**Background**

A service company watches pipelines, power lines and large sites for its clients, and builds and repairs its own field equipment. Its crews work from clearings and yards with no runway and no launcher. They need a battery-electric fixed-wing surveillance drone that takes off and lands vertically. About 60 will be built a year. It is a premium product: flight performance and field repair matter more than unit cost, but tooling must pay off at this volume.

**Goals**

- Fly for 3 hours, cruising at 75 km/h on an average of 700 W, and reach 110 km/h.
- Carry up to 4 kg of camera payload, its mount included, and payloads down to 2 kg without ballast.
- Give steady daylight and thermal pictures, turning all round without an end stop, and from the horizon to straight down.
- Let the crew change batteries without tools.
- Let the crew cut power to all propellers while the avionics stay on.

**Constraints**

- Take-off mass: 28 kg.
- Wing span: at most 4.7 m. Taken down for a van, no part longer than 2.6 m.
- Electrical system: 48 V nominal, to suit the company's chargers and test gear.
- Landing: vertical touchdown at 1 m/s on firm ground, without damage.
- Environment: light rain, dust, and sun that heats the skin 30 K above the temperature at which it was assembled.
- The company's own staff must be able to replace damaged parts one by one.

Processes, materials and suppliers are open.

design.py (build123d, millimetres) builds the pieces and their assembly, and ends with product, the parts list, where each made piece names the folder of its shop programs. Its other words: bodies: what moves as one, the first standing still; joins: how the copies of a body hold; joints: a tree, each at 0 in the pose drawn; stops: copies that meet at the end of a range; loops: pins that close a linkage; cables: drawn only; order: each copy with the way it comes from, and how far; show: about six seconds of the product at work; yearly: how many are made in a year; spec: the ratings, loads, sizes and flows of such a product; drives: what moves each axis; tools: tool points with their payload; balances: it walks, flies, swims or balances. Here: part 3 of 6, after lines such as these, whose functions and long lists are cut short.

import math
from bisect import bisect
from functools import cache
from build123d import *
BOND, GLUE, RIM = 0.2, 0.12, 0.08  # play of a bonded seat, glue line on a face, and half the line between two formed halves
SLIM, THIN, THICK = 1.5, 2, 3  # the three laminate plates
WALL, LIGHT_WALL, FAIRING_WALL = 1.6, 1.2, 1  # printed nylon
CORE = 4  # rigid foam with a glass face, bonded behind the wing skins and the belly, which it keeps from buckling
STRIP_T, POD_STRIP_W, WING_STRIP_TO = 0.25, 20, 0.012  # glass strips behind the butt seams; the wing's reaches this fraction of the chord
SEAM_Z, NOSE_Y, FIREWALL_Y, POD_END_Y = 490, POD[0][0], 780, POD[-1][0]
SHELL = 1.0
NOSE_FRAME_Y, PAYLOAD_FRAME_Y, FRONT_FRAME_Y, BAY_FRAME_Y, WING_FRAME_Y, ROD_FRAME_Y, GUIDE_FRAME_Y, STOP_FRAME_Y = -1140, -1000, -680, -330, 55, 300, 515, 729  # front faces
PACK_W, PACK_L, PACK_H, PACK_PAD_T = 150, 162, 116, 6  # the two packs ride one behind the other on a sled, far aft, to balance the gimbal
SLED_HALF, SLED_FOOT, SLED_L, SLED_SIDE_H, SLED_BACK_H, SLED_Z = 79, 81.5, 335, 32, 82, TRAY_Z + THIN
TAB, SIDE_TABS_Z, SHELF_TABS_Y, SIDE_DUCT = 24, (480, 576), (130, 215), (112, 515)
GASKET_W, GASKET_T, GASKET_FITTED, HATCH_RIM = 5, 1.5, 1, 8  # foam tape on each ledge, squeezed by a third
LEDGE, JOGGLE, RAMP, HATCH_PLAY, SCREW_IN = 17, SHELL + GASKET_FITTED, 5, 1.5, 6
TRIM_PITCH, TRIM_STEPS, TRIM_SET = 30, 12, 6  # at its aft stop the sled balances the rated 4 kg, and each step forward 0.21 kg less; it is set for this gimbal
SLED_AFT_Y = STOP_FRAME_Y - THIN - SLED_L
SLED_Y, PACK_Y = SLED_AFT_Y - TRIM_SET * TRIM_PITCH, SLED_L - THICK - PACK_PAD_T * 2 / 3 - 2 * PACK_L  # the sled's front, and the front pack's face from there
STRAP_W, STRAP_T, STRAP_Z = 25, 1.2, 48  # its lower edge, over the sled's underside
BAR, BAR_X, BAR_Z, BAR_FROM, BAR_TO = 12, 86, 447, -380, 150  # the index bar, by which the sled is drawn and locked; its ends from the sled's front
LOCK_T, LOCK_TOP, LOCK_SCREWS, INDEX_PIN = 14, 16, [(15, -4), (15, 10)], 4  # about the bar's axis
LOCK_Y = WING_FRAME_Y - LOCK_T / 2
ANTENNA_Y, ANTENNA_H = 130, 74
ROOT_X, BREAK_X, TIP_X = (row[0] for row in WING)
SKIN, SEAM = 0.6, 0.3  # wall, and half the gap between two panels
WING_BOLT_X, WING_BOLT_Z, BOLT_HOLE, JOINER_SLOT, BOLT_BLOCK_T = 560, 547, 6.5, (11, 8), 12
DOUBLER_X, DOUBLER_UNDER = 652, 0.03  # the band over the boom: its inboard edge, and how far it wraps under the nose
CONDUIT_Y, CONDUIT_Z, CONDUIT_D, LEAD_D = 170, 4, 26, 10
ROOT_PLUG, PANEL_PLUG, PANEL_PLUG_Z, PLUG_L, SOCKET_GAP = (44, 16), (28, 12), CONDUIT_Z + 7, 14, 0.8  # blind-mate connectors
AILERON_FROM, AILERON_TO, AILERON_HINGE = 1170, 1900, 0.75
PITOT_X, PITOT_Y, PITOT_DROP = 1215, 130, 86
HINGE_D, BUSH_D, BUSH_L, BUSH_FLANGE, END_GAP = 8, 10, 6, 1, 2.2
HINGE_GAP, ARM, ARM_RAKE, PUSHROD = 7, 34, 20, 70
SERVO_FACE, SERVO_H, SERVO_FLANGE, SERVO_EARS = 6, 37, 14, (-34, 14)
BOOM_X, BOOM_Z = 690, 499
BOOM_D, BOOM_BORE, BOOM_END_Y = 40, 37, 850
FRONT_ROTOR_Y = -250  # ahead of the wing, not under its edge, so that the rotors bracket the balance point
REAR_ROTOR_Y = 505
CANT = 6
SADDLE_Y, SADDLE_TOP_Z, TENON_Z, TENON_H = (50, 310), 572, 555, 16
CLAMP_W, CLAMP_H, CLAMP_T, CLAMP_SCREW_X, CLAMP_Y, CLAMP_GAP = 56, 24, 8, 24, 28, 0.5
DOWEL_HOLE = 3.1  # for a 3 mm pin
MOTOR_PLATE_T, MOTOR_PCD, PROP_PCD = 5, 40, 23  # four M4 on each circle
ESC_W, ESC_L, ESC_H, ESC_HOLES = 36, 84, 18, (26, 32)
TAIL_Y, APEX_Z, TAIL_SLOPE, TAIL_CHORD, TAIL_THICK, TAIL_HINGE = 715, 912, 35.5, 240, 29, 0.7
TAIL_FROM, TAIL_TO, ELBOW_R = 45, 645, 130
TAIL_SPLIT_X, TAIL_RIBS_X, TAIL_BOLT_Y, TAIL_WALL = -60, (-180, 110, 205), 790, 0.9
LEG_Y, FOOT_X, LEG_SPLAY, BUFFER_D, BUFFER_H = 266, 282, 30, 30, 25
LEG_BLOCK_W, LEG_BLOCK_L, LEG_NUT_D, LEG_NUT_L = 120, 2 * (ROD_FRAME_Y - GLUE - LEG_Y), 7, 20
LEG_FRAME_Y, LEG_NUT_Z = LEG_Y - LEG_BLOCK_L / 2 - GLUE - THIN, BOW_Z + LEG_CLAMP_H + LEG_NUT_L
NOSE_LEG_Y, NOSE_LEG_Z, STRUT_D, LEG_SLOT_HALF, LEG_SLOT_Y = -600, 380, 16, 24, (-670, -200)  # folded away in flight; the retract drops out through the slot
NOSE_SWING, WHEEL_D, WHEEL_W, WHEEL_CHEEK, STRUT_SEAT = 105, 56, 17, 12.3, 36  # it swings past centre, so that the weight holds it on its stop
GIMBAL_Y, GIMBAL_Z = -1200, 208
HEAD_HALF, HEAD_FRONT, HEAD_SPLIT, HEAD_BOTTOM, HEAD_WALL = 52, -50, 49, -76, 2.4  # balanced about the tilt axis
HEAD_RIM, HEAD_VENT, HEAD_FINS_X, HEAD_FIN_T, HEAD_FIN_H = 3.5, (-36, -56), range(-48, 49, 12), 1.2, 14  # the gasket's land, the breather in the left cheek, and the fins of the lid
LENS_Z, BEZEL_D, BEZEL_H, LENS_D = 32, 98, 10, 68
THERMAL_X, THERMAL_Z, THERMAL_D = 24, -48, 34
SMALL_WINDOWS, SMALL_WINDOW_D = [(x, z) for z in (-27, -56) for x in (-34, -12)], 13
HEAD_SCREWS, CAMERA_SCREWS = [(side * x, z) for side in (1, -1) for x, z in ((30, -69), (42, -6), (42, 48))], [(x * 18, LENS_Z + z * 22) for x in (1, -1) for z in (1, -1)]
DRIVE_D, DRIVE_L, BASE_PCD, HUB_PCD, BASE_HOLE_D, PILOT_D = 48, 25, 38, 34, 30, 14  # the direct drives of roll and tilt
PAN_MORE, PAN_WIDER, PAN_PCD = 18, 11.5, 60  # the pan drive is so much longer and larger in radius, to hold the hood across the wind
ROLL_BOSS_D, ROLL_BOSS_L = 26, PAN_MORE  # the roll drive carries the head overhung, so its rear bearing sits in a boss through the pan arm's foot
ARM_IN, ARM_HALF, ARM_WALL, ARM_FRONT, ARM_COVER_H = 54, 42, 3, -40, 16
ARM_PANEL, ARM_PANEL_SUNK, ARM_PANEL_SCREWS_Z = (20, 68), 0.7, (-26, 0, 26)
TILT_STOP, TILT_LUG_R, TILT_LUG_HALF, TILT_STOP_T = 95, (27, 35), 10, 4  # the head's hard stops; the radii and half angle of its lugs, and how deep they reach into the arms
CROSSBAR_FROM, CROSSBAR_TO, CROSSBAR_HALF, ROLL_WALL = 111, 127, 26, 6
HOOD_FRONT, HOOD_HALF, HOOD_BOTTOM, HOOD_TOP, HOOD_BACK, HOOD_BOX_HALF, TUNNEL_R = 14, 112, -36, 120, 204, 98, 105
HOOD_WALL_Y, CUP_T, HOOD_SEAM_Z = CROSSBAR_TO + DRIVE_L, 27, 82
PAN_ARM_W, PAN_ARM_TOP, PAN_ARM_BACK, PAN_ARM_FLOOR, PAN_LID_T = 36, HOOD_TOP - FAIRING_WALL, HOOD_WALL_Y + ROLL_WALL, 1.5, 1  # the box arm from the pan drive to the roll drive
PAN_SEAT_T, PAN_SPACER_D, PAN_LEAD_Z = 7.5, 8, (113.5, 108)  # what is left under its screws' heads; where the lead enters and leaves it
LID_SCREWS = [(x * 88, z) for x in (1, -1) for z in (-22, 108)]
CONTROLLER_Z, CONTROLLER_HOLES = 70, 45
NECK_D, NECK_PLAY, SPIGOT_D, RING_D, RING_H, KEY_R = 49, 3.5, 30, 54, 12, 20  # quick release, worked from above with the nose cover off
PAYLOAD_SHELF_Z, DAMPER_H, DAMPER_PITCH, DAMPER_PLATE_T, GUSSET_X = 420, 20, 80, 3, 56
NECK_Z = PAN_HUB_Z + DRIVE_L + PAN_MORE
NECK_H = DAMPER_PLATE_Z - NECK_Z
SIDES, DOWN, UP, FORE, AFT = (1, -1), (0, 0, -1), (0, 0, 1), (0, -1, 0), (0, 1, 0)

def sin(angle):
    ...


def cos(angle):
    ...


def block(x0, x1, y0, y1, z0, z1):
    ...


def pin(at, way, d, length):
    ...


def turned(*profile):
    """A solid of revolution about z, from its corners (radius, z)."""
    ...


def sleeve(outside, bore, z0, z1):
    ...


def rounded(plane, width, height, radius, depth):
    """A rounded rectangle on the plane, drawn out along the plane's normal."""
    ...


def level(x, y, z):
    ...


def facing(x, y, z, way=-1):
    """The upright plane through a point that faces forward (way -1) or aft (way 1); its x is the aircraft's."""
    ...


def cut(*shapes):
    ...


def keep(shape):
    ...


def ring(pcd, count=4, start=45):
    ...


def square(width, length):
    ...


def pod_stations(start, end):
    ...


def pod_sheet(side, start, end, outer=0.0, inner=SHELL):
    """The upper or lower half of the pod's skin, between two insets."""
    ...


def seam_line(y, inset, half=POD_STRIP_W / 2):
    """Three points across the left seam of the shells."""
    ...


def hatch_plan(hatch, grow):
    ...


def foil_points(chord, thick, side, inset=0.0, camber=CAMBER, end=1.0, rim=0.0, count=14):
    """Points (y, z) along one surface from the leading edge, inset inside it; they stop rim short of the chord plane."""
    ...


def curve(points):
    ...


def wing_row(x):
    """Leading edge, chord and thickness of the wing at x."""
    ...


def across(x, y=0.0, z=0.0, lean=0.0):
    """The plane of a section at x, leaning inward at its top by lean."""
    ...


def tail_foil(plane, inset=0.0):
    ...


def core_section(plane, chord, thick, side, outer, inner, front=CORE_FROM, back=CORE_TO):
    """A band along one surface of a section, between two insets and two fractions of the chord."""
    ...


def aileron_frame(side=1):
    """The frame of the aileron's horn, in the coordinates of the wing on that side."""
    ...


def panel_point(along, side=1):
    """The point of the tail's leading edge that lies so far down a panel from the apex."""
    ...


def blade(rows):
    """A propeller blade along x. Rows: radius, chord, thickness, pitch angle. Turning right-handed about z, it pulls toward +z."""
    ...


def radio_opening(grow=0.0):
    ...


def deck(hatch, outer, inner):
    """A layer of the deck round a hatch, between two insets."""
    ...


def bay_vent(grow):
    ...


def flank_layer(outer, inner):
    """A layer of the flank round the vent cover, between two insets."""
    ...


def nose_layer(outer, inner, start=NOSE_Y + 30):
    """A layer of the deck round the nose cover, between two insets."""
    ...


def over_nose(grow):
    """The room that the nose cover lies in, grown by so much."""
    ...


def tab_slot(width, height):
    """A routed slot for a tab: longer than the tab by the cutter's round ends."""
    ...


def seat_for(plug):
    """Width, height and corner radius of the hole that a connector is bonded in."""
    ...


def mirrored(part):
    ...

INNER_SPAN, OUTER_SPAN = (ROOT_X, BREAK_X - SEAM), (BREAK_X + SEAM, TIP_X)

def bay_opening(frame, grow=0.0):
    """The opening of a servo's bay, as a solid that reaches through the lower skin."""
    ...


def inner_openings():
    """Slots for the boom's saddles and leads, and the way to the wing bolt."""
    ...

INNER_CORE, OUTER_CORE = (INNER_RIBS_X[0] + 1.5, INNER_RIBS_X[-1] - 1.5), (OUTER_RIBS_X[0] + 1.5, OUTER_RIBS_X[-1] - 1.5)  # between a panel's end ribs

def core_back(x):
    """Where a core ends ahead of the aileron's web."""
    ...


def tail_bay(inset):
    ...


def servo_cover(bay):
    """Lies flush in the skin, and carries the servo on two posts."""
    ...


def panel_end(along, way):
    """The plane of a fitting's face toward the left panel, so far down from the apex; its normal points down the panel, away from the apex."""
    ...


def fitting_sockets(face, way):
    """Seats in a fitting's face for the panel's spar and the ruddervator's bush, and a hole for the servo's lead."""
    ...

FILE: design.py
def make_tail_apex():
    face = panel_end(TAIL_FROM, -1)
    with BuildPart() as apex:
        add(Solid.extrude(Face(tail_foil(face)), face.z_dir * -70))
        cut(Solid.extrude(Face(tail_foil(face.offset(-THIN), LIGHT_WALL)), face.z_dir * -70))
        fitting_sockets(face, -1)
        keep(block(0, 100, 600, 1000, 800, 1000))
        mirror(about=Plane.YZ)
    return apex.part


def elbow_body(inset):
    """The tail's section, led from the panel round a bend and level out to the boom."""
    face = panel_end(TAIL_TO, 1).offset(THIN if inset else 0)
    corner = (APEX_Z - BOOM_Z) / sin(TAIL_SLOPE)
    start = across(*panel_point(corner - ELBOW_R * math.tan(math.radians(TAIL_SLOPE / 2))), -TAIL_SLOPE)
    centre = start.origin + start.y_dir * ELBOW_R
    return Solid.extrude(Face(tail_foil(face, inset)), start.origin - face.origin).fuse(
        Solid.revolve(Face(tail_foil(start, inset)), TAIL_SLOPE, Axis(centre, FORE)),
        Solid.extrude(Face(tail_foil(across(centre.X, TAIL_Y, BOOM_Z), inset)), (BOOM_X - centre.X, 0, 0)))


@cache
def make_left_tail_socket():
    axis = facing(BOOM_X, 0, BOOM_Z, 1).location
    start, end = TAIL_Y - 25, TAIL_Y + TAIL_CHORD + 12
    with BuildPart() as socket:
        add(elbow_body(0))
        cut(elbow_body(LIGHT_WALL))
        fitting_sockets(panel_end(TAIL_TO, 1), 1)
        add(axis * turned((0, start), (21.5, start), (22.5, start + 12), (22.5, BOOM_END_Y + 40), (16, end - 30), (6, end), (0, end)))
        add(pin((BOOM_X, TAIL_BOLT_Y, BOOM_Z - 24), UP, 12, 48))
        cut(axis * turned((0, start - 1), (21.2, start - 1), (BOOM_D / 2 + 0.1, start + 1), (BOOM_D / 2 + 0.1, BOOM_END_Y), (19, BOOM_END_Y), (20, BOOM_END_Y + 40), (14, end - 32), (4.5, end - 4), (0, end - 4)))
        add(pin((BOOM_X, BOOM_END_Y + 3, BOOM_Z), AFT, BOOM_D + 1, 3))  # wall for the lead's socket
        cut(rounded(facing(BOOM_X, BOOM_END_Y + 2, BOOM_Z, 1), *seat_for(PANEL_PLUG), 5))
        cut(pin((BOOM_X, TAIL_BOLT_Y, BOOM_Z - 30), UP, 4.5, 60), rounded(across(BOOM_X, BOOM_END_Y + 26, BOOM_Z), 26, 9, 4, -30))
    return socket.part


def make_right_tail_socket():
    return mirrored(make_left_tail_socket())


def make_tail_servo_cover():
    return servo_cover(tail_bay)


# ---------------------------------------------------------------- gimbal

def make_payload_shelf():
    """y from the pan axis."""
    back = PAYLOAD_FRAME_Y - GIMBAL_Y
    with BuildPart() as shelf:
        with BuildSketch() as plan:
            with Locations((0, (back - 52) / 2)):
                Rectangle(2 * GUSSET_X + 14, back + 52)
            fillet(plan.vertices().sort_by(Axis.Y)[:2], 12)
            with Locations((0, back)):
                Rectangle(2 * TAB, 2 * THICK)
            Circle(NECK_D / 2 + NECK_PLAY, mode=Mode.SUBTRACT)
            with Locations(*square(DAMPER_PITCH, DAMPER_PITCH)):
                Circle(2.25, mode=Mode.SUBTRACT)
            with Locations(*((side * GUSSET_X, y) for side in SIDES for y in (20, 130))):
                tab_slot(THICK, TAB)
            with Locations((0, 122)):
                RectangleRounded(80, 116, 20, mode=Mode.SUBTRACT)
        extrude(amount=THICK)
    return shelf.part


def make_payload_gusset():
    """Under the shelf. x from the pan axis, y from the shelf's underside."""
    back = PAYLOAD_FRAME_Y - GIMBAL_Y
    with BuildPart() as gusset:
        with BuildSketch():
            Polygon((-25, 0), (-25, -10), (60, -40), (back, -64), (back, 0), align=None)
            with Locations((20, 0), (130, 0)):
                Rectangle(TAB, 2 * THICK)
            with Locations(*((back, z - PAYLOAD_SHELF_Z) for z in (372, 404))):
                Rectangle(2 * THICK, 16)
            for x, radius in ((72, 11), (112, 14), (160, 18)):
                with Locations((x, -10 - radius)):
                    Circle(radius, mode=Mode.SUBTRACT)
        extrude(amount=THICK)
    return gusset.part


def make_damper_plate():
    """Payload interface: a 30 mm spigot and a 3 mm key pin."""
    with BuildPart() as plate:
        with BuildSketch():
            RectangleRounded(DAMPER_PITCH + 18, DAMPER_PITCH + 18, 9)
            with Locations(*ring(2 * DAMPER_PITCH - 20, start=0)):
                Circle(40, mode=Mode.SUBTRACT)
            Circle(SPIGOT_D / 2 + 0.15, mode=Mode.SUBTRACT)
            with Locations(*square(DAMPER_PITCH, DAMPER_PITCH)):
                Circle(2.25, mode=Mode.SUBTRACT)
            with Locations((0, KEY_R)):
                Circle(1.6, mode=Mode.SUBTRACT)
        extrude(amount=DAMPER_PLATE_T)
    return plate.part


GROOVE_D, GROOVE_H = 33.8, 1.2  # O-ring 30 x 1.5, squeezed by a fifth: its drag keeps the ring nut from shaking loose
RING_OUTSIDE = [(20, 0), (20, 5), (RING_D / 2 - 0.5, 5), (RING_D / 2, 5.5), (RING_D / 2, RING_H - 0.5), (RING_D / 2 - 0.5, RING_H)]


def make_gimbal_ring():
    """The knurled ring nut of the quick release, M30 x 1.5. It stands free on the damper plate."""
    with BuildPart() as nut:
        add(turned(*RING_OUTSIDE, (SPIGOT_D / 2, RING_H), (SPIGOT_D / 2, GROOVE_H), (GROOVE_D / 2, GROOVE_H), (GROOVE_D / 2, 0)))
    return nut.part


NECK_FLANGE, NECK_LIP, NECK_ROOF, NECK_BORE, NECK_TOP = 3, 1.5, NECK_H - 8, 16, NECK_H + DAMPER_PLATE_T + RING_H
SLIP_RING_D, SLIP_RING_L, SLIP_RING_AT, SET_SCREW_Z, KEY_DEPTH = 22, 28, NECK_H - 29, NECK_ROOF + 3.5, 5.5
PAN_R = DRIVE_D / 2 + PAN_WIDER
NECK_OUTSIDE = [(SPIGOT_D / 2 - 1, NECK_TOP), (SPIGOT_D / 2, NECK_TOP - 1), (SPIGOT_D / 2, NECK_H), (NECK_D / 2 - 1, NECK_H), (NECK_D / 2, NECK_H - 1), (NECK_D / 2, NECK_FLANGE), (PAN_R + 1.5, NECK_FLANGE), (PAN_R + 1.5, -NECK_LIP)]
NECK_INSIDE = [(PAN_R + 0.35, -NECK_LIP), (PAN_R + 0.03, 0.3 - NECK_LIP), (PAN_R + 0.03, 0), (NECK_D / 2 - 1.5, 0), (NECK_D / 2 - 1.5, NECK_ROOF), (SLIP_RING_D / 2 + 0.53, NECK_ROOF), (SLIP_RING_D / 2 + 0.03, NECK_ROOF + 0.5),
               (SLIP_RING_D / 2 + 0.03, SLIP_RING_AT + SLIP_RING_L), (NECK_BORE / 2, SLIP_RING_AT + SLIP_RING_L)]
LEAD_HOLE = (BASE_PCD / 2, 0)  # for a stator's lead


def make_gimbal_neck():
    """Its lip centres it on the pan drive's base, and a set screw holds the slip ring against a shoulder in its roof. M30 x 1.5 on the spigot."""
    with BuildPart() as neck:
        add(turned(*NECK_OUTSIDE, *NECK_INSIDE, (NECK_BORE / 2, NECK_TOP)))
        cut(*(pin((x, y, 0), UP, 3.4, NECK_FLANGE) for x, y in ring(PAN_PCD)), pin((0, KEY_R, NECK_H), DOWN, DOWEL_HOLE, KEY_DEPTH))
        cut(pin((0, 0, SET_SCREW_Z), (1, 0, 0), 4, NECK_D))  # M4
    return neck.part


FLANGE_T, BOSS_END, BEARING_AT, BEARING_W, STATOR_SEAT, STATOR_AT = 5, 19.2, (1.5, 12), 5, 23, 8
BASE_OUTSIDE = [(DRIVE_D / 2 - 0.4, 0), (DRIVE_D / 2, 0.4), (DRIVE_D / 2, FLANGE_T), (13, FLANGE_T), (13, STATOR_AT), (STATOR_SEAT / 2 - 0.02, STATOR_AT), (STATOR_SEAT / 2 - 0.02, BOSS_END - 0.4), (STATOR_SEAT / 2 - 0.4, BOSS_END)]
BEARING_SEAT = 18.99  # N7, for two 6800 bearings
BASE_INSIDE = [(9.8, BOSS_END), (BEARING_SEAT / 2, BOSS_END - 0.3), (BEARING_SEAT / 2, BEARING_AT[0]), (8.5, BEARING_AT[0]), (8.5, 0)]
ROLL_BOSS = [(ROLL_BOSS_D / 2 - 0.4, -ROLL_BOSS_L), (ROLL_BOSS_D / 2, 0.4 - ROLL_BOSS_L), (ROLL_BOSS_D / 2, 0)]
SNAP_AT, SNAP_GROOVE_D, SNAP_GROOVE_W = BEARING_AT[1] + BEARING_W, 19.7, 1.1  # snap ring SB 19, on which the pan bearings carry the gimbal


def longer(profile, more, wider):
    """A drive's profile for a motor whose stack is so much longer, and so much larger in radius."""
    return [(r + wider * (r > STATOR_SEAT / 2 + 2), z + more * (z > STATOR_AT)) for r, z in profile]


def set_back(profile, back):
    """A drive's profile with its rear bearing's seat, and all behind it, so much further back."""
    return [(r, z - back * (z <= BEARING_AT[0])) for r, z in profile]


def make_drive_base(more=0, wider=0, pcd=BASE_PCD, profile=BASE_OUTSIDE + BASE_INSIDE):
    """The fixed part of a direct drive, with its flange on z = 0."""
    with BuildPart() as base:
        add(turned(*longer(profile, more, wider)))
        cut(pin((0, 0, SNAP_AT + more), UP, SNAP_GROOVE_D, SNAP_GROOVE_W))
        cut(*(pin((x, y, 0), UP, 3, FLANGE_T) for x, y in ring(pcd)))  # M3
        cut(pin((*LEAD_HOLE, 0), UP, 3.4, FLANGE_T))
    return base.part


SHAFT_END, SHAFT_THREAD_TO, SHAFT_BORE, ROTOR_SEAT, NUT_AT = -11, -3, 6, 44.96, -4  # M10 x 0.75
HUB_OUTSIDE = [(4.5, SHAFT_END), (5, SHAFT_END + 0.5), (5, SNAP_AT), (6.3, SNAP_AT), (6.3, 20), (ROTOR_SEAT / 2, 20), (ROTOR_SEAT / 2, 22.5), (DRIVE_D / 2 - 0.5, 22.5), (DRIVE_D / 2 - 0.5, DRIVE_L), (PILOT_D / 2, DRIVE_L), (PILOT_D / 2, DRIVE_L + 1.1), (PILOT_D / 2 - 0.4, DRIVE_L + 1.5)]
IDLER_SCREWS = ring(HUB_PCD, start=0)
PAN_VENTS, PAN_VENT_D = ring(52, 8, 22.5), 10  # in the pan hub


def drive_hub(more=0, wider=0, holes=(), d=0, back=0):
    """The turning part of a direct drive with its hollow shaft, in the base's coordinates."""
    with BuildPart() as hub:
        add(turned(*set_back(longer([(SHAFT_BORE / 2, SHAFT_END), *HUB_OUTSIDE, (SHAFT_BORE / 2, DRIVE_L + 1.5)], more, wider), back)))
        cut(*(pin((x, y, DRIVE_L + more), DOWN, 3, FLANGE_T) for x, y in ring(HUB_PCD)))  # M3
        if holes:
            cut(*(pin((x, y, DRIVE_L + more), DOWN, d, FLANGE_T) for x, y in holes))
    return hub.part


def make_drive_hub():
    """As the tilt idler it is screwed to the head from outside, through its four plain holes."""
    return drive_hub(0, 0, IDLER_SCREWS, 3.4)


def make_long_drive_hub():
    return drive_hub(PAN_MORE, PAN_WIDER, PAN_VENTS, PAN_VENT_D)


def make_long_drive_base():
    return make_drive_base(PAN_MORE, PAN_WIDER, PAN_PCD)


def make_roll_drive_hub():
    return drive_hub(back=ROLL_BOSS_L)


def make_roll_drive_base():
    return make_drive_base(profile=ROLL_BOSS + BASE_OUTSIDE + set_back(BASE_INSIDE, ROLL_BOSS_L))

OUTER_SPACER, INNER_SPACER, SPACER_L = (18.9, 16.8), (12.8, 10.1), BEARING_AT[1] - BEARING_AT[0] - BEARING_W  # outside and bore
PRELOAD, IDLER_SPACER_L = 0.03, BEARING_AT[0] - NUT_AT  # the inner spacer is so much shorter, so that the shaft nut takes up the bearings' play


def spacer(d, bore, length):
    with BuildPart() as tube:
        Cylinder(d / 2, length, align=(Align.CENTER, Align.CENTER, Align.MIN))
        Hole(bore / 2)
    return tube.part


def make_bearing_spacer():
    return spacer(*OUTER_SPACER, SPACER_L)


def make_long_bearing_spacer():
    return spacer(*OUTER_SPACER, SPACER_L + PAN_MORE)


def make_inner_spacer():
    return spacer(*INNER_SPACER, SPACER_L - PRELOAD)


def make_long_inner_spacer():
    return spacer(*INNER_SPACER, SPACER_L + PAN_MORE - PRELOAD)


def make_idler_spacer():
    return spacer(*INNER_SPACER, IDLER_SPACER_L)


def drive_places():
    """The bases of the pan, roll and tilt drives and of the tilt idler, z toward their hubs."""
    centre = Pos(0, GIMBAL_Y, GIMBAL_Z)
    return [Plane((0, GIMBAL_Y, NECK_Z), (1, 0, 0), DOWN).location, centre * Plane((0, HOOD_WALL_Y, 0), UP, FORE).location,
            *(centre * Plane((side * (HEAD_HALF + DRIVE_L), 0, 0), UP, (-side, 0, 0)).location for side in SIDES)]


def hub_holes(plane, depth):
    """The pilot and the four screw holes of a drive's hub, from the plane along its normal."""
    return [plane * pin((0, 0, 0), UP, PILOT_D + BOND, depth), *(plane * pin((x, y, 0), UP, 3.4, depth) for x, y in ring(HUB_PCD))]


def base_holes(plane, depth):
    return [plane * pin((0, 0, 0), UP, BASE_HOLE_D, depth), *(plane * pin((x, y, 0), UP, 3.4, depth) for x, y in [*ring(BASE_PCD), LEAD_HOLE])]


def base_pilot(plane):
    """The ring that centres a drive's base on a wall; the plane's normal points into the wall."""
    bore = (DRIVE_D + BOND) / 2
    return plane * turned((bore, 0.5), (bore, -1.5), (bore + 0.5, -2), (bore + WALL, -2), (bore + WALL, 0.5))


def make_pan_cup():
    """Centres the pan arm under its drive, and covers the four spacers that carry it. The pan motor stands over it, in the open air of the well."""
    with BuildPart() as cup:
        add(turned((26.5, 0), (28, 6), (29, 6), (31.5, 13), (32.5, 13), (PAN_R + 1.5, 26), (PAN_R + 1.5, 30), (PAN_R, 30), (PAN_R, CUP_T), (0, CUP_T), (0, CUP_T - WALL), (35.5, CUP_T - WALL), (25, 0)))
        add(turned((0, -2.5), (PILOT_D / 2 - 0.4, -2.5), (PILOT_D / 2, -2.1), (PILOT_D / 2, CUP_T - 6), (PILOT_D / 2 + 2, CUP_T - 4), (PILOT_D / 2 + 2, CUP_T), (0, CUP_T)))
        add([pin((x, y, 0), UP, PAN_SPACER_D + 2.6, CUP_T) for x, y in ring(HUB_PCD)])
        cut(pin((0, 0, CUP_T), DOWN, PILOT_D + BOND, 2), pin((0, 0, -3), UP, PILOT_D - 3, CUP_T + 3), *(pin((x, y, 0), UP, PAN_SPACER_D + BOND, CUP_T) for x, y in ring(HUB_PCD)))
        cut(*(pin((x, y, CUP_T), DOWN, 6, WALL) for x, y in PAN_VENTS), *(pin((x, y, 3), (x, y, 0), 3, 8) for x, y in ring(46, 4, 0)))  # vents, which drain it too
    return cup.part


# About the gimbal's centre: y, z. It clears the head as it tilts and the yoke as it rolls.
PAN_ARM_OUTLINE = [(-19, PAN_ARM_TOP), (-19, 108), (24, 108), (50, 96), (130, 96), (130, 30), (HOOD_WALL_Y, 30), (HOOD_WALL_Y, -20), (PAN_ARM_BACK, -20), (PAN_ARM_BACK, PAN_ARM_TOP)]
PAN_ARM_POCKET = [(31, PAN_ARM_TOP - THIN), (31, 107), (50.5, 98), (132, 98), (132, 36), (PAN_ARM_BACK - THIN, 36), (PAN_ARM_BACK - THIN, PAN_ARM_TOP - THIN)]


def pan_arm_plan():
    """Its inside corners are rounded to suit the cutter."""
    face = Face(Wire.make_polygon(PAN_ARM_OUTLINE))
    return face.fillet_2d(5.5, [corner for corner in face.vertices() if (corner.X, corner.Y) in (PAN_ARM_OUTLINE[k] for k in (2, 4, 6))])


def pan_arm_pocket():
    face = Face(Wire.make_polygon(PAN_ARM_POCKET))
    return face.fillet_2d(5, face.vertices())


def pan_arm_holes():
    """Those along the roll axis, laid flat: the start, the way, the diameter and the depth of each."""
    middle, lead = PAN_ARM_W / 2, (0, BASE_PCD / 2)
    holes = [((PAN_ARM_BACK, z, middle + x), (-1, 0, 0), d, ROLL_WALL) for (x, z), d in [((0, 0), BASE_HOLE_D), *((at, 3.4) for at in [*ring(BASE_PCD), lead])]]
    return holes + [((PAN_ARM_OUTLINE[0][0], PAN_LEAD_Z[0], middle), (1, 0, 0), 6, 54), ((PAN_ARM_BACK, PAN_LEAD_Z[1], middle), (-1, 0, 0), 8, 4)]


def make_pan_arm():
    """The pan link: its nose is screwed under the pan drive through four spacers, and its foot carries the roll drive. Laid flat on its right side."""
    top = Plane((0, PAN_ARM_TOP, PAN_ARM_W / 2), (1, 0, 0), FORE)
    with BuildPart() as arm:
        extrude(pan_arm_plan(), PAN_ARM_W, UP)
        extrude(Pos(0, 0, PAN_ARM_FLOOR) * pan_arm_pocket(), PAN_ARM_W, UP, mode=Mode.SUBTRACT)
        cut(*hub_holes(top, 12), *(top * pin((x, y, PAN_SEAT_T), UP, 6.5, 5) for x, y in ring(HUB_PCD)))
        cut(*(pin(*hole) for hole in pan_arm_holes()))
    return arm.part


def make_pan_arm_lid():
    """Bonded over the pocket, it closes the arm against twisting."""
    with BuildPart() as lid:
        with BuildSketch():
            add(pan_arm_plan())
            with Locations((PAN_ARM_OUTLINE[2][0] - 2, PAN_ARM_OUTLINE[5][1])):
                Rectangle(200, 200, align=(Align.MIN, Align.MIN), mode=Mode.INTERSECT)
        extrude(amount=PAN_LID_T)
    return lid.part


def hood_body(inset):
    height, middle = HOOD_TOP - HOOD_BOTTOM, (HOOD_TOP + HOOD_BOTTOM) / 2
    body = rounded(facing(0, HOOD_FRONT + inset, middle, 1), 2 * (HOOD_HALF - inset), height - 2 * inset, 14 - inset, HOOD_WALL_Y + ARM_WALL - HOOD_FRONT - 2 * inset)
    return body.fillet(3 - inset, body.faces().sort_by(Axis.Y)[0].edges())


def make_hood():
    """A fairing, bonded on the pan arm: a roof with two cheeks that keep the wind off the yoke, and a box for the controller behind the roll drive."""
    wall, slot = HOOD_WALL_Y + ARM_WALL - LIGHT_WALL, PAN_ARM_W / 2 + GLUE + PAN_LID_T + BOND
    box = lambda inset, start: rounded(facing(0, start, (HOOD_TOP + HOOD_BOTTOM) / 2 + 2, 1), 2 * (HOOD_BOX_HALF - inset), HOOD_TOP - HOOD_BOTTOM - 4 - 2 * inset, 12 - inset, HOOD_BACK - start)
    with BuildPart() as hood:
        add([hood_body(0), box(0, wall)])
        add(block(-HOOD_BOX_HALF - 0.6, HOOD_BOX_HALF + 0.6, wall, HOOD_BACK, HOOD_SEAM_Z - 0.6, HOOD_SEAM_Z + 0.6))  # bead along the box
        for side in SIDES:  # raised panel, rib and two bosses on each cheek
            cheek = Plane((side * HOOD_HALF, 78, 0), (0, side, 0), (side, 0, 0))
            add(rounded(cheek.shift_origin((side * HOOD_HALF, 78, 20)), 96, 84, 30, 2))
            add(rounded(cheek.shift_origin((side * HOOD_HALF, 76, 18)), 10, 64, 4.9, 5))
            add([pin((side * HOOD_HALF, y, z), (side, 0, 0), 10, 4) for y, z in ((44, -2), (92, 44))])
            cut(rounded(cheek.shift_origin((side * HOOD_HALF, 78, 20)).offset(-THIN - LIGHT_WALL), 96 - 2 * WALL, 84 - 2 * WALL, 30 - WALL, 2 * THIN))
        cut(hood_body(LIGHT_WALL), box(LIGHT_WALL, wall + LIGHT_WALL))
        lips = pin((0, HOOD_FRONT, 6), AFT, 2 * (TUNNEL_R + 3), 6) + block(-TUNNEL_R - 3, TUNNEL_R + 3, HOOD_FRONT, HOOD_FRONT + 6, HOOD_BOTTOM, 6)
        add((lips + block(-HOOD_HALF, HOOD_HALF, HOOD_FRONT, HOOD_WALL_Y - THICK, HOOD_BOTTOM, HOOD_BOTTOM + 6)) & hood_body(0.5))  # they stiffen the cheeks' free edges
        add([base_pilot(facing(0, HOOD_WALL_Y, 0, 1)), pin((0, HOOD_WALL_Y + BOND, 0), AFT, DRIVE_D + 2 * WALL, THIN)])
        cut(pin((0, 0, 6), AFT, 2 * TUNNEL_R, HOOD_FRONT + 8), block(-TUNNEL_R, TUNNEL_R, 0, HOOD_WALL_Y - THICK, -60, 6))
        add(pin((0, 0, PAN_ARM_TOP), UP, 54, HOOD_TOP - PAN_ARM_TOP))
        add([pin((x, HOOD_BACK, z), FORE, 8, HOOD_BACK - wall) for x, z in LID_SCREWS])
        add([pin((x, HOOD_WALL_Y + 13, CONTROLLER_Z + z), FORE, 7, HOOD_WALL_Y + 13 - wall) for x, z in square(CONTROLLER_HOLES, CONTROLLER_HOLES)])
        cut(*(pin((x, HOOD_BACK, z), FORE, 2.3, 10) for x, z in LID_SCREWS), *(pin((x, HOOD_WALL_Y + 13, CONTROLLER_Z + z), FORE, 2.3, 10) for x, z in square(CONTROLLER_HOLES, CONTROLLER_HOLES)))
        cut(block(-slot, slot, 0, PAN_ARM_BACK + BOND, PAN_ARM_OUTLINE[7][1] - BOND, PAN_ARM_TOP), block(-slot, slot, 0, wall, HOOD_BOTTOM + 4, 0))  # room for the arm
        cut(pin((0, 0, PAN_ARM_TOP), UP, PILOT_D + BOND, THIN), *(pin((x, y, PAN_ARM_TOP), UP, PAN_SPACER_D + BOND, THIN) for x, y in ring(HUB_PCD)))
    return hood.part


def make_hood_lid():
    """Laid flat on its outer face: y up from the roll axis. It is thin inside its rim, where ribs stiffen it."""
    middle, width, height = (HOOD_TOP + HOOD_BOTTOM) / 2 + 2, 2 * HOOD_BOX_HALF, HOOD_TOP - HOOD_BOTTOM - 4
    with BuildPart() as lid:
        add(rounded(level(0, middle, 0), width, height, 12, SLIM))
        cut(rounded(level(0, middle, FAIRING_WALL), width - 30, height - 10, 8, SLIM), *(pin((x, z, 0), UP, 3.2, SLIM) for x, z in LID_SCREWS))
        add([rounded(level(side * 40, middle, 0), FAIRING_WALL, height - 10, 0.4, 6) for side in SIDES])
        add([rounded(level(0, middle + side * 30, 0), width - 10, FAIRING_WALL, 0.4, 6) for side in SIDES])
    return lid.part


YOKE_SCREWS, YOKE_PINS = ([((CROSSBAR_FROM + CROSSBAR_TO) / 2, side * z) for side in SIDES] for z in (14.5, 21.5))


def make_yoke_bar():
    """The roll link's crossbar, open toward the head."""
    with BuildPart() as bar:
        with BuildSketch(facing(0, CROSSBAR_FROM, 0, 1)):
            Rectangle(2 * ARM_IN, 2 * CROSSBAR_HALF)
        extrude(amount=CROSSBAR_TO - CROSSBAR_FROM)
        cut(rounded(facing(0, CROSSBAR_FROM, 0, 1), 2 * ARM_IN - 22, 2 * CROSSBAR_HALF - 6, 5, CROSSBAR_TO - CROSSBAR_FROM - ROLL_WALL))
        cut(*hub_holes(facing(0, CROSSBAR_TO, 0), ROLL_WALL), pin((-ARM_IN, YOKE_SCREWS[0][0] - 2, 0), (1, 0, 0), 8, 2 * ARM_IN))
        cut(*(pin((side * ARM_IN, y, z), (-side, 0, 0), 4, 7) for side in SIDES for y, z in YOKE_SCREWS))
        cut(*(pin((side * ARM_IN, y, z), (-side, 0, 0), DOWEL_HOLE, 4) for side in SIDES for y, z in YOKE_PINS))
    return bar.part


def arm_outline(x, inset):
    corners = [(ARM_FRONT + inset, ARM_HALF - inset), (36, ARM_HALF - inset), (80, CROSSBAR_HALF - inset), (CROSSBAR_TO - inset, CROSSBAR_HALF - inset)]
    face = Face(Wire.make_polygon([(x, y, z) for y, z in corners + [(y, -z) for y, z in corners[::-1]]]))
    return face.fillet_2d(6 - inset, face.vertices())


ARM_OUT = HEAD_HALF + DRIVE_L + ARM_WALL
ARM_MIDDLE = (ARM_IN + ARM_OUT) / 2


def round_tilt(x, radius, angle):
    """A point so far from the tilt axis, at this angle up from aft."""
    return x, radius * cos(angle), radius * sin(angle)


def tilt_stop(side):
    """A web in the upper (side 1) or lower front corner of an arm; the head's lug meets its rear edge."""
    angle, front = TILT_STOP + TILT_LUG_HALF, ARM_FRONT + THIN / 2
    inner, outer = (round_tilt(ARM_IN, radius, side * angle) for radius in (TILT_LUG_R[0], ARM_HALF / sin(angle)))
    web = Face(Wire.make_polygon([inner, outer, (ARM_IN, front, outer[2]), (ARM_IN, front, inner[2])]))
    return Solid.extrude(web, (TILT_STOP_T, 0, 0)) & Solid.extrude(arm_outline(ARM_IN, THIN / 2), (TILT_STOP_T, 0, 0))


def tilt_lug(side):
    """On the head's left (side 1) or right cheek, behind the drive."""
    near, far = TILT_LUG_R
    corners = [round_tilt(side * (HEAD_HALF - 1), radius, way * TILT_LUG_HALF) for radius, way in ((near, 1), (far, 1), (far, -1), (near, -1))]
    return Solid.extrude(Face(Wire.make_polygon(corners)), (side * (ARM_IN + TILT_STOP_T - HEAD_HALF + 1), 0, 0))


def make_yoke_arm():
    """The one on the +x side; the other is the same, turned over. Two pins line it up with the crossbar."""
    seat = Plane((ARM_OUT - ARM_WALL, 0, 0), UP, (1, 0, 0))
    with BuildPart() as arm:
        add(Solid.extrude(arm_outline(ARM_IN, 0), (ARM_OUT - ARM_IN, 0, 0)))
        cut(Solid.extrude(arm_outline(ARM_IN, THIN), (ARM_OUT - ARM_IN - ARM_WALL, 0, 0)))
        add([block(ARM_IN, ARM_OUT - 1, y - 6.5, y + 6.5, *sorted((z - math.copysign(6, z), math.copysign(CROSSBAR_HALF - 1, z)))) for y, z in YOKE_SCREWS])
        add(base_pilot(seat))
        add([tilt_stop(side) for side in SIDES])
        cut(*base_holes(seat, ARM_WALL), pin((ARM_OUT, 62, 0), (-1, 0, 0), 12, 5), *(pin((ARM_IN, y, z), (1, 0, 0), DOWEL_HOLE, 5) for y, z in YOKE_PINS))
        for y, z in YOKE_SCREWS:
            cut(pin((ARM_IN, y, z), (1, 0, 0), 3.4, 6), pin((ARM_IN + 4, y, z), (1, 0, 0), 6.5, 30))
        add([pin((ARM_MIDDLE, ARM_FRONT + 1, z), AFT, 5.5, 6) for z in ARM_PANEL_SCREWS_Z])
        cut(rounded(facing(ARM_MIDDLE, ARM_FRONT, 0, 1), *(size + 2 * BOND for size in ARM_PANEL), 2, ARM_PANEL_SUNK))
        cut(*(pin((ARM_MIDDLE, ARM_FRONT, z), AFT, 1.75, 7) for z in ARM_PANEL_SCREWS_Z), *(rounded(facing(ARM_MIDDLE, ARM_FRONT, side * 13, 1), 12, 16, 4, THIN) for side in SIDES))
    return arm.part


def make_arm_panel():
    """Over the two windows in an arm's front, through which the tilt drive is seen and cleaned."""
    with BuildPart() as panel:
        with BuildSketch():
            RectangleRounded(*ARM_PANEL, 2)
            with Locations(*((0, z) for z in ARM_PANEL_SCREWS_Z)):
                Circle(1.25, mode=Mode.SUBTRACT)
        extrude(amount=LIGHT_WALL)
    return panel.part


def make_arm_cover():
    """Over the tilt drive's encoder and leads; the drive's four screws hold it."""
    with BuildPart() as cover:
        with BuildSketch(across(ARM_OUT, 20)):
            SlotOverall(108, 62)
        extrude(amount=ARM_COVER_H)
        fillet(cover.faces().sort_by(Axis.X)[-1].edges(), 4)
        with BuildSketch(across(ARM_OUT, 20)):
            SlotOverall(103, 57)
        extrude(amount=ARM_COVER_H - LIGHT_WALL - 0.2, mode=Mode.SUBTRACT)
        add([pin((ARM_OUT, y, z), (1, 0, 0), 8.4, ARM_COVER_H - 1) for y, z in ring(BASE_PCD)])
        for y, z in ring(BASE_PCD):
            cut(pin((ARM_OUT, y, z), (1, 0, 0), 3.4, 5), pin((ARM_OUT + 4, y, z), (1, 0, 0), 6, 20))
    return cover.part


def head_outline(inset):
    """The camera head from the front: round over the main lens, square below it."""
    half = HEAD_HALF - inset
    with BuildSketch() as outline:
        with BuildLine():
            Polyline((half, LENS_Z), (half, HEAD_BOTTOM + inset), (-half, HEAD_BOTTOM + inset), (-half, LENS_Z))
            ThreePointArc((half, LENS_Z), (0, LENS_Z + half), (-half, LENS_Z))
        make_face()
        fillet(outline.vertices().sort_by(Axis.Y)[:2], 19 - inset)
    return outline.face()


def head_body(inset, back):
    body = Solid.extrude(facing(0, back, 0) * head_outline(inset), (0, HEAD_FRONT + inset - back, 0))
    return body.fillet(3 - inset, body.faces().sort_by(Axis.Y)[0].edges())


WINDOW_T, BEZEL_SPIGOT_D = 2, 76


def make_head_front():
    """The lid's gasket lies on its rim; the pads of the six screws set the squeeze."""
    inside, rim = HEAD_FRONT + HEAD_WALL, HEAD_SPLIT - GASKET_FITTED
    with BuildPart() as head:
        add(head_body(0, rim))
        cut(head_body(HEAD_WALL, rim - THIN), Solid.extrude(facing(0, rim, 0) * head_outline(HEAD_RIM), (0, -THICK, 0)))
        for x, z in HEAD_SCREWS:
            add([pin((x, rim, z), FORE, 9.6, 12), pin((x, HEAD_SPLIT, z), FORE, 6.4, THIN)])
            if z > HEAD_BOTTOM + 19:
                add(block(*sorted((x, math.copysign(HEAD_HALF - 3.5 if z > 0 else HEAD_HALF - 1, x))), rim - 12, rim, z - 3, z + 1))
            cut(pin((x, HEAD_SPLIT, z), FORE, 4, 9))
        cut(pin((HEAD_HALF, *HEAD_VENT), (-1, 0, 0), 4 + BOND, HEAD_WALL + 1))
        add(pin((THERMAL_X, HEAD_FRONT - 3, THERMAL_Z), AFT, THERMAL_D + 9, 18))
        add([pin((x, inside - 1, z), AFT, SMALL_WINDOW_D + 4, 9) for x, z in SMALL_WINDOWS])
        add(block(-44, -2, HEAD_FRONT - 1.2, HEAD_FRONT, -42.5, -40.5))
        add([tilt_lug(side) for side in SIDES])  # without power, they keep the head from winding up its leads
        cut(pin((0, HEAD_FRONT, LENS_Z), AFT, BEZEL_SPIGOT_D + 0.1, HEAD_WALL))
        cut(pin((THERMAL_X, HEAD_FRONT - 3, THERMAL_Z), AFT, THERMAL_D + BOND, 3), pin((THERMAL_X, HEAD_FRONT, THERMAL_Z), AFT, THERMAL_D - 3.8, 20))
        for x, z in SMALL_WINDOWS:
            cut(pin((x, HEAD_FRONT, z), AFT, SMALL_WINDOW_D + BOND, WINDOW_T + 1), pin((x, HEAD_FRONT, z), AFT, SMALL_WINDOW_D - 2.8, 14))
        cut(*hub_holes(Plane((HEAD_HALF, 0, 0), UP, (-1, 0, 0)), HEAD_WALL))
        idler = Plane((-HEAD_HALF, 0, 0), UP, (1, 0, 0))
        add([idler * pin((x, y, 1), UP, 8.5, 7) for x, y in IDLER_SCREWS])
        cut(idler * pin((0, 0, 0), UP, PILOT_D + BOND, HEAD_WALL), *(idler * pin((x, y, 0), UP, 4, 8) for x, y in IDLER_SCREWS))
        cut(*(idler * pin((x, y, 0), UP, 6.5, HEAD_WALL) for x, y in ring(HUB_PCD)))  # for the tilt hub's screws and their key; the idler's hub covers them
    return head.part


IMU_Z, PROCESSOR_Z, PROCESSOR_SIZE = -52, -19, (38, 36, 10)


def make_head_lid():
    """Shuts the head. The zoom camera, the video processor and the inertial unit sit on its inside, and its fins give their heat to the air. Laid flat."""
    with BuildPart() as lid:
        extrude(head_outline(0), THIN + HEAD_FIN_H, UP)
        with BuildSketch(Plane.XY.offset(THIN)):
            Rectangle(200, 200)
            with Locations(*((x, 0) for x in HEAD_FINS_X)):
                Rectangle(HEAD_FIN_T, 200, mode=Mode.SUBTRACT)
        extrude(amount=HEAD_FIN_H, mode=Mode.SUBTRACT)
        cut(*(pin((x, y, 0), UP, 3.4, THIN) for x, y in HEAD_SCREWS + CAMERA_SCREWS))
    return lid.part


BEZEL_OUTSIDE = [(BEZEL_SPIGOT_D / 2, -HEAD_WALL), (BEZEL_SPIGOT_D / 2, 0), (BEZEL_D / 2, 0), (BEZEL_D / 2, 2), (LENS_D / 2 + 3, BEZEL_H)]
BEZEL_INSIDE = [(LENS_D / 2 + 0.1, BEZEL_H), (LENS_D / 2 + 0.1, BEZEL_H - 4), (LENS_D / 2 - 2, BEZEL_H - 4), (LENS_D / 2 - 2, -HEAD_WALL)]


def make_lens_bezel():
    with BuildPart() as bezel:
        add(turned(*BEZEL_OUTSIDE, *BEZEL_INSIDE))
    return bezel.part


def disc(d, thickness):
    with BuildPart() as window:
        with BuildSketch():
            Circle(d / 2)
        extrude(amount=thickness)
    return window.part


# ---------------------------------------------------------------- bought parts

def hexagon(across_flats, z0, z1):
    return Solid.extrude(Face(Wire.make_polygon([(x, y, z0) for x, y in ring(across_flats / cos(30), 6, 0)])), (0, 0, z1 - z0))


def shank(d, length):
    return [(0, -length), (0.38 * d, -length), (d / 2, 0.12 * d - length), (d / 2, 0)]


@cache
def make_cap_screw(d, length):
    head = {3: 5.5, 4: 7, 5: 8.5}[d] / 2
    with BuildPart() as screw:
        add(turned(*shank(d, length), (head, 0), (head, 0.9 * d), (head - 0.08 * d, d), (0, d)))
        cut(hexagon({3: 2.5, 4: 3, 5: 4}[d], 0.45 * d, d))
    return screw.part


@cache
def make_button_screw(length):
    with BuildPart() as screw:
        add(turned(*shank(3, length), (2.85, 0), (2.85, 0.25), (2.6, 0.66), (1.3, 1.65), (0, 1.65)))
        cut(hexagon(2, 0.6, 2))
    return screw.part


@cache
def make_tapping_screw(d, length):
    head, high = {2.2: (2.1, 1.83), 2.9: (2.75, 2.41)}[d]
    with BuildPart() as screw:
        add(turned((0, -length), (0.1 * d, -length), (d / 2, 0.8 * d - length), (d / 2, 0), (head, 0), (head, 0.58 * high), (0.66 * head, high), (0, high)))
        cut(block(-0.45 * d, 0.45 * d, -0.25, 0.25, high / 2, high), block(-0.25, 0.25, -0.45 * d, 0.45 * d, high / 2, high))
    return screw.part


def make_thumb_screw(length):
    with BuildPart() as screw:
        add(turned(*shank(4, length), (4, 0), (4, 6), (8, 6), (8, 9.5), (0, 9.5)))
    return screw.part


def make_hatch_stud():
    """A quarter turn of its folding bail locks it; its cross pin and the receptacle's spring aren't drawn"""
    with BuildPart() as stud:
        add(turned(*shank(3.2, 8), (5, 0), (5, 1), (4, 2.2), (0, 2.2)))
        cut(block(-0.5, 0.5, -5, 5, 1, 3))
    return stud.part


def make_plunger():
    """Its collar's underside on z = 0; its spring holds the pin down."""
    body = LOCK_TOP - BAR / 2 - BOND
    with BuildPart() as plunger:
        add(turned((0, -body - 5), (INDEX_PIN / 2 - 0.5, -body - 5), (INDEX_PIN / 2, -body - 4.5), (INDEX_PIN / 2, -body), (3, -body), (3, 0), (3, 10), (6, 12), (6, 18), (0, 19)))
        add(hexagon(8, 0, 4))
    return plunger.part


def make_index_bar():
    """Along y, from the sled's front; one hole for each step of the trim."""
    with BuildPart() as bar:
        with BuildSketch(facing(0, BAR_FROM, 0, 1)):
            RectangleRounded(BAR, BAR, 2)
            RectangleRounded(BAR - 2, BAR - 2, 1, mode=Mode.SUBTRACT)
        extrude(amount=BAR_TO - BAR_FROM)
        cut(*(pin((0, LOCK_Y - SLED_AFT_Y + k * TRIM_PITCH, 0), UP, INDEX_PIN + 0.1, BAR) for k in range(TRIM_STEPS + 1)))
    return bar.part


def make_pack_strap():
    """Round both packs and the sled's back, in the sled's coordinates."""
    middle, length = level(0, (PACK_Y + SLED_L) / 2, STRAP_Z), SLED_L - PACK_Y
    with BuildPart() as strap:
        add(rounded(middle, PACK_W + 2 * STRAP_T, length + 2 * STRAP_T, 2 + STRAP_T, STRAP_W))
        cut(rounded(middle, PACK_W, length, 2, STRAP_W))
    return strap.part


def make_strap_buckle():
    """Its back on z = 0."""
    with BuildPart() as buckle:
        add([rounded(Plane.XY, 40, STRAP_W + 8, 4, 5), rounded(level(4, 0, 5), 24, STRAP_W - 4, 3, 3)])
    return buckle.part


def make_arm_bush():
    """Where the lead leaves the pan arm; its flange lies on z = 0."""
    with BuildPart() as bush:
        add([sleeve(7.9, 5, -3, 0), sleeve(11, 5, 0, 1)])
    return bush.part


def make_head_vent():
    """Its flange's back on z = 0."""
    with BuildPart() as vent:
        add(turned((0, -4), (2, -4), (2, 0), (3.5, 0), (3.5, 0.6), (2.6, 1.2), (0, 1.2)))
    return vent.part


def make_head_gasket():
    with BuildPart() as tape:
        extrude(head_outline(0.3) - head_outline(HEAD_RIM - BOND), GASKET_T, UP)
    return tape.part


def make_bay_membrane():
    with BuildPart() as patch:
        add(flank_layer(-0.35, -0.05) & bay_vent(6))
    return patch.part


def make_set_screw():
    with BuildPart() as screw:
        add(turned(*shank(4, 12), (0, 0)))
        cut(hexagon(2, -4.7, 0))
    return screw.part


def make_dome_nut():
    """A second hold on a lift propeller; the four screws round it carry the torque."""
    with BuildPart() as nut:
        add([hexagon(10, 0, 4.8), pin((0, 0, 4.8), UP, 9.5, 2.45), Pos(0, 0, 7.25) * Solid.make_sphere(4.75, angle1=0)])
        cut(pin((0, 0, 0), UP, 6, 8))
    return nut.part


def make_sleeve_nut():
    """Its flange's underside on z = 0."""
    with BuildPart() as nut:
        add(turned((2.5, -LEG_NUT_L), (LEG_NUT_D / 2, -LEG_NUT_L), (LEG_NUT_D / 2, 0), (7.5, 0), (7.5, 1.8), (0, 1.8), (0, -5), (2.5, -5)))
        cut(hexagon(4, -1.5, 2))
    return nut.part


SPAR_BORE, TUBE_NUT_H = 33, 7


def make_tube_nut():
    """About the axis of the outer spar, in which it is bonded."""
    r = SPAR_BORE / 2 - 0.05
    with BuildPart() as nut:
        add([block(-15, 15, -7, 7, -r, 0) - pin((-15, 0, 0), (1, 0, 0), 2 * r - 2, 30), pin((0, 0, -r), UP, 9, TUBE_NUT_H)])
        keep(pin((-15, 0, 0), (1, 0, 0), 2 * r, 30))
        cut(pin((0, 0, 0), DOWN, 5, r))
    return nut.part


@cache
def make_lock_nut(d):
    flats, high, total = {3: (5.5, 2.4, 4), 4: (7, 3.2, 5)}[d]
    with BuildPart() as nut:
        add([hexagon(flats, 0, high), turned((0, high), (0.47 * flats, high), (0.4 * flats, total), (0, total))])
        cut(pin((0, 0, 0), UP, d, total))
    return nut.part


def make_shaft_nut():
    with BuildPart() as nut:
        add(hexagon(16, 0, 5))
        cut(pin((0, 0, 0), UP, 10, 5))
    return nut.part


def make_o_ring(bore, cord):
    with BuildPart() as o_ring:
        Torus((bore + cord) / 2, cord / 2)
    return o_ring.part


def make_nut_plate(d, cap=0):
    """A cap of this height seals it."""
    with BuildPart() as plate:
        with BuildSketch():
            SlotOverall(28, 2 * d + 6, 90)
        extrude(amount=1)
        Cylinder(d, 5 + cap, align=(Align.CENTER, Align.CENTER, Align.MIN))
        cut(pin((0, 0, 0), UP, d, 5 + cap / 2))
    return plate.part


@cache
def make_dowel(length):
    with BuildPart() as dowel:
        add(turned((0, 0), (1.2, 0), (1.5, 0.3), (1.5, length - 0.3), (1.2, length), (0, length)))
    return dowel.part


def make_snap_ring():
    with BuildPart() as snap:
        add(sleeve(SNAP_GROOVE_D, SNAP_GROOVE_D - 2.6, 0, 1))
        cut(block(0, SNAP_GROOVE_D, -2, 2, 0, 1))
    return snap.part


def make_rubber_pad():
    """A buffer with its stud."""
    with BuildPart() as pad:
        add(turned((0, 0), (BUFFER_D / 2 - 2, 0), (BUFFER_D / 2, 2), (BUFFER_D / 2, BUFFER_H), (3, BUFFER_H), (3, BUFFER_H + 10), (0, BUFFER_H + 10)))
    return pad.part


def make_nose_wheel():
    """About z."""
    with BuildPart() as wheel:
        Cylinder(WHEEL_D / 2, WHEEL_W - 1)
        fillet(wheel.edges().filter_by(GeomType.CIRCLE), WHEEL_W / 2 - 2)
        Cylinder(5, WHEEL_W)
        Hole(2.05)
    return wheel.part


def make_gasket(hatch):
    """On the ledge, inside the screws."""
    with BuildPart() as tape:
        add(deck(hatch, JOGGLE - GASKET_T, JOGGLE))
        keep(hatch_plan(hatch, GASKET_W + 1 - LEDGE) - hatch_plan(hatch, 1 - LEDGE))
    return tape.part


def make_nose_gasket():
    with BuildPart() as tape:
        add(nose_layer(JOGGLE - GASKET_T, JOGGLE))
        keep(over_nose(GASKET_W + 1 - LEDGE) - over_nose(1 - LEDGE))
    return tape.part


@cache
def make_pod_strip():
    """Behind the left seam of the shells; it lies in the frames' notches."""
    sections = [Wire.make_polygon(seam_line(y, SHELL + GLUE) + seam_line(y, SHELL + GLUE + STRIP_T)[::-1]) for y in pod_stations(NOSE_Y + 60, FIREWALL_Y - 5)]
    with BuildPart() as strip:
        add(Solid.make_loft(sections))
    return strip.part


@cache
def make_wing_strip(start, end):
    """Behind the left wing's leading edge; it lies in the ribs' notches."""
    def nose(x, inset):
        edge, chord, thick = wing_row(x)
        top, bottom = (foil_points(chord, thick, side, inset, end=WING_STRIP_TO, count=4) for side in SIDES)
        return curve([(x, edge + y, z) for y, z in top[::-1] + bottom[1:]])

    sections = []
    for x in (start, end):
        a, b = nose(x, SKIN + GLUE), nose(x, SKIN + GLUE + STRIP_T)
        sections.append(Wire([a, Edge.make_line(a @ 1, b @ 1), b, Edge.make_line(b @ 0, a @ 0)]))
    with BuildPart() as strip:
        add(Solid.make_loft(sections, ruled=True))
    return strip.part


@cache
def make_core(span, side):
    """Behind one skin of the left wing; the ribs are bonded to its glass face."""
    sections = [core_section(across(x, wing_row(x)[0]), *wing_row(x)[1:], side, SKIN + GLUE, SKIN + GLUE + CORE) for x in span]
    with BuildPart() as core:
        add(Solid.make_loft(sections, ruled=True))
        if span == OUTER_CORE:
            corners = [(x, core_back(x)) for x in (AILERON_FROM - 8, TIP_X)] + [(TIP_X, 400), (AILERON_FROM - 8, 400)]
            cut(Solid.extrude(Face(Wire.make_polygon([(x, y, -80) for x, y in corners])), (0, 0, 160)))
        if side < 0 and span == OUTER_CORE:
            cut(bay_opening(aileron_frame(), 7), pin((PITOT_X, PITOT_Y, -80), UP, 16, 80))
        elif side < 0:
            cut(*(Solid.extrude(face, (0, 0, 90)) for face in inner_openings()))
    return core.part


@cache
def make_boom_doubler():
    """Bonded over the left wing's top skin and round its nose, it spreads the load of the boom's two ribs."""
    def line(x, inset):
        edge, chord, thick = wing_row(x)
        top, bottom = foil_points(chord, thick, 1, inset, end=0.99), foil_points(chord, thick, -1, inset, end=DOUBLER_UNDER, count=3)
        return curve([(x, edge + y, z) for y, z in top[::-1] + bottom[1:]])

    sections = []
    for x in (DOUBLER_X, INNER_SPAN[1]):
        a, b = line(x, -GLUE), line(x, -GLUE - STRIP_T)
        sections.append(Wire([a, Edge.make_line(a @ 1, b @ 1), b, Edge.make_line(b @ 0, a @ 0)]))
    with BuildPart() as band:
        add(Solid.make_loft(sections, ruled=True))
    return band.part


LINERS = {  # between two frames, and up the flanks to this level
    "Nose liner": (PAYLOAD_FRAME_Y + THICK, FRONT_FRAME_Y, 385), "Bay liner": (BAY_FRAME_Y + THIN, WING_FRAME_Y, 400),
    "Wing liner": (WING_FRAME_Y + THICK, LEG_FRAME_Y, 415), "Tail liner": (ROD_FRAME_Y + THICK, GUIDE_FRAME_Y, 440),
}


def make_liner(front, back, top):
    """The core of one bay of the belly, cut out round the wheel's well, the radio and the antenna."""
    with BuildPart() as liner:
        add(pod_sheet(-1, front + 1, back - 1, SHELL + GLUE, SHELL + GLUE + CORE) & block(-200, 200, front, back, 300, top))
        cut(block(-LEG_SLOT_HALF - 9, LEG_SLOT_HALF + 9, BAY_FRAME_Y, LEG_SLOT_Y[1] + 11, 300, 400), Solid.extrude(radio_opening(3), (0, 0, 100)), pin((0, ANTENNA_Y, 300), UP, 24, 100))
    return liner.part


def make_bush():
    """Its flange's back on z = 0."""
    with BuildPart() as bush:
        add(turned((HINGE_D / 2 + 0.04, -BUSH_FLANGE), (BUSH_D / 2 + 1.5, -BUSH_FLANGE), (BUSH_D / 2 + 1.5, 0), (BUSH_D / 2, 0), (BUSH_D / 2, BUSH_L), (HINGE_D / 2 + 0.04, BUSH_L)))
    return bush.part


def make_span_tube(outside, bore, start, end, bolts=(), hole=(BOLT_HOLE, BOLT_HOLE)):
    """A carbon tube along x, with holes or slots for the wing bolts in its underside."""
    length, width = hole
    with BuildPart() as tube:
        add(pin((start, 0, 0), (1, 0, 0), outside, end - start))
        cut(pin((start, 0, 0), (1, 0, 0), bore, end - start))
        for x in bolts:
            with BuildSketch(level(x, 0, 0)):
                SlotOverall(length, width) if length > width else Circle(width / 2)
            extrude(amount=-outside, mode=Mode.SUBTRACT)
    return tube.part


BOOM_FRONT_Y = FRONT_ROTOR_Y - CLAMP_Y - 10


def make_boom():
    """About its axis, with slots for the leads, the tail's bolt hole, and holes for the pins of its clamps on either side of the aircraft."""
    with BuildPart() as tube:
        add(pin((0, BOOM_FRONT_Y, 0), AFT, BOOM_D, BOOM_END_Y - BOOM_FRONT_Y))
        cut(pin((0, BOOM_FRONT_Y, 0), AFT, BOOM_BORE, BOOM_END_Y - BOOM_FRONT_Y), pin((0, TAIL_BOLT_Y, -30), UP, 4.2, 60))
        cut(rounded(level(0, CONDUIT_Y + 10, 0), 18, 86, 8, 30), rounded(level(0, FRONT_ROTOR_Y + 90, 0), 12, 50, 5, 30), rounded(level(0, REAR_ROTOR_Y - 90, 0), 12, 50, 5, 30))
        cut(*(pin((0, y - side * CLAMP_Y, 0), (-side * sin(CANT), 0, cos(CANT)), DOWEL_HOLE, BOOM_D) for side in SIDES for y in (FRONT_ROTOR_Y, REAR_ROTOR_Y)), pin((0, SADDLE_Y[0], 0), DOWN, DOWEL_HOLE, BOOM_D))
    return tube.part

def make_outrunner_stator(d, length, pcd, bore):
    """The base on z = 0, and the wound stator."""
    with BuildPart() as stator:
        add(turned((bore / 2 + 0.03, 0), (pcd / 2 + 8, 0), (d / 2 - 3, 5), (d / 2 - 3, 7), (d / 2 - 10, 7), (d / 2 - 10, 10), (d / 2 - 5.5, 10), (d / 2 - 5.5, length - 13), (bore / 2 + 6, length - 13), (bore / 2 + 6, length - 9.1), (bore / 2 + 0.03, length - 9.1)))
        cut(*(pin((x, y, 0), UP, 4, 6.5) for x, y in ring(pcd)))
    return stator.part


def make_outrunner_rotor(d, length, bore, stub=0):
    """The magnet bell with its shaft, vents and the propeller's pilot, on which an M6 stub may stand."""
    with BuildPart() as rotor:
        add(turned((0, 1), (bore / 2, 1), (bore / 2, length - 9), (d / 2 - 5, length - 9), (d / 2 - 5, 8), (d / 2, 8), (d / 2, length - 9), (d / 2 - 7, length - 3), (20, length - 1), (20, length), (5, length), (5, length + 6), (0, length + 6)))
        if stub:
            add(pin((0, 0, length), UP, 6, stub))
        cut(*(pin((x, y, length), DOWN, 4, 8.5) for x, y in ring(PROP_PCD)))
        cut(*(pin((x, y, length), DOWN, d / 4 - 10, 9) for x, y in ring(d / 2 + 18.5, 8, 0)))
    return rotor.part


def make_propeller(rows, count, hub_d, hub_h):
    with BuildPart() as propeller:
        Cylinder(hub_d / 2, hub_h)
        add([Rot(0, 0, 360 * k / count) * blade(rows) for k in range(count)], clean=False)
        cut(*(pin((0, 0, side * hub_h / 2), (0, 0, side), hub_d + 2, 20) for side in SIDES if count == 3))
        cut(pin((0, 0, -20), UP, 10.1, 40), *(pin((x, y, -20), UP, 4.2, 40) for x, y in ring(PROP_PCD)))
    return propeller.part


def make_speed_controller():
    with BuildPart() as controller:
        add(rounded(Plane.XY, ESC_W, ESC_L, 3, ESC_H))
        cut(*(block(x - 1.5, x + 1.5, -ESC_L, ESC_L, ESC_H - 5, ESC_H) for x in range(-12, 13, 6)), *(pin((x, y, 0), UP, 3, 6) for x, y in square(*ESC_HOLES)))
    return controller.part


def make_servo_case():
    """Standard size, 40 x 20; its output along x through the origin."""
    with BuildPart() as case:
        add(rounded(across(SERVO_FACE, -10), 40, 20, 2, SERVO_H))
        add(rounded(across(SERVO_FLANGE, -10), 55, 18, 2, 2.5))
        cut(pin((SERVO_FACE, 0, 0), (1, 0, 0), 6.06, 10), *(pin((SERVO_FLANGE, ear, 0), (1, 0, 0), 3.2, 3) for ear in SERVO_EARS))
    return case.part


def make_servo_output():
    """The output shaft with its arm, which points along y."""
    with BuildPart() as output:
        with BuildSketch(across(-THICK / 2)):
            Polygon((0, -5), (ARM, -4), (ARM, 4), (0, 5), align=None)
            Circle(5)
            with Locations((ARM, 0)):
                Circle(4)
                Circle(1.55, mode=Mode.SUBTRACT)
        extrude(amount=THICK)
        add([pin((0, 0, 0), (1, 0, 0), 9, SERVO_FACE - 0.2), pin((0, 0, 0), (1, 0, 0), 6, SERVO_FACE + 9.8)])
    return output.part


BALL_L = 7
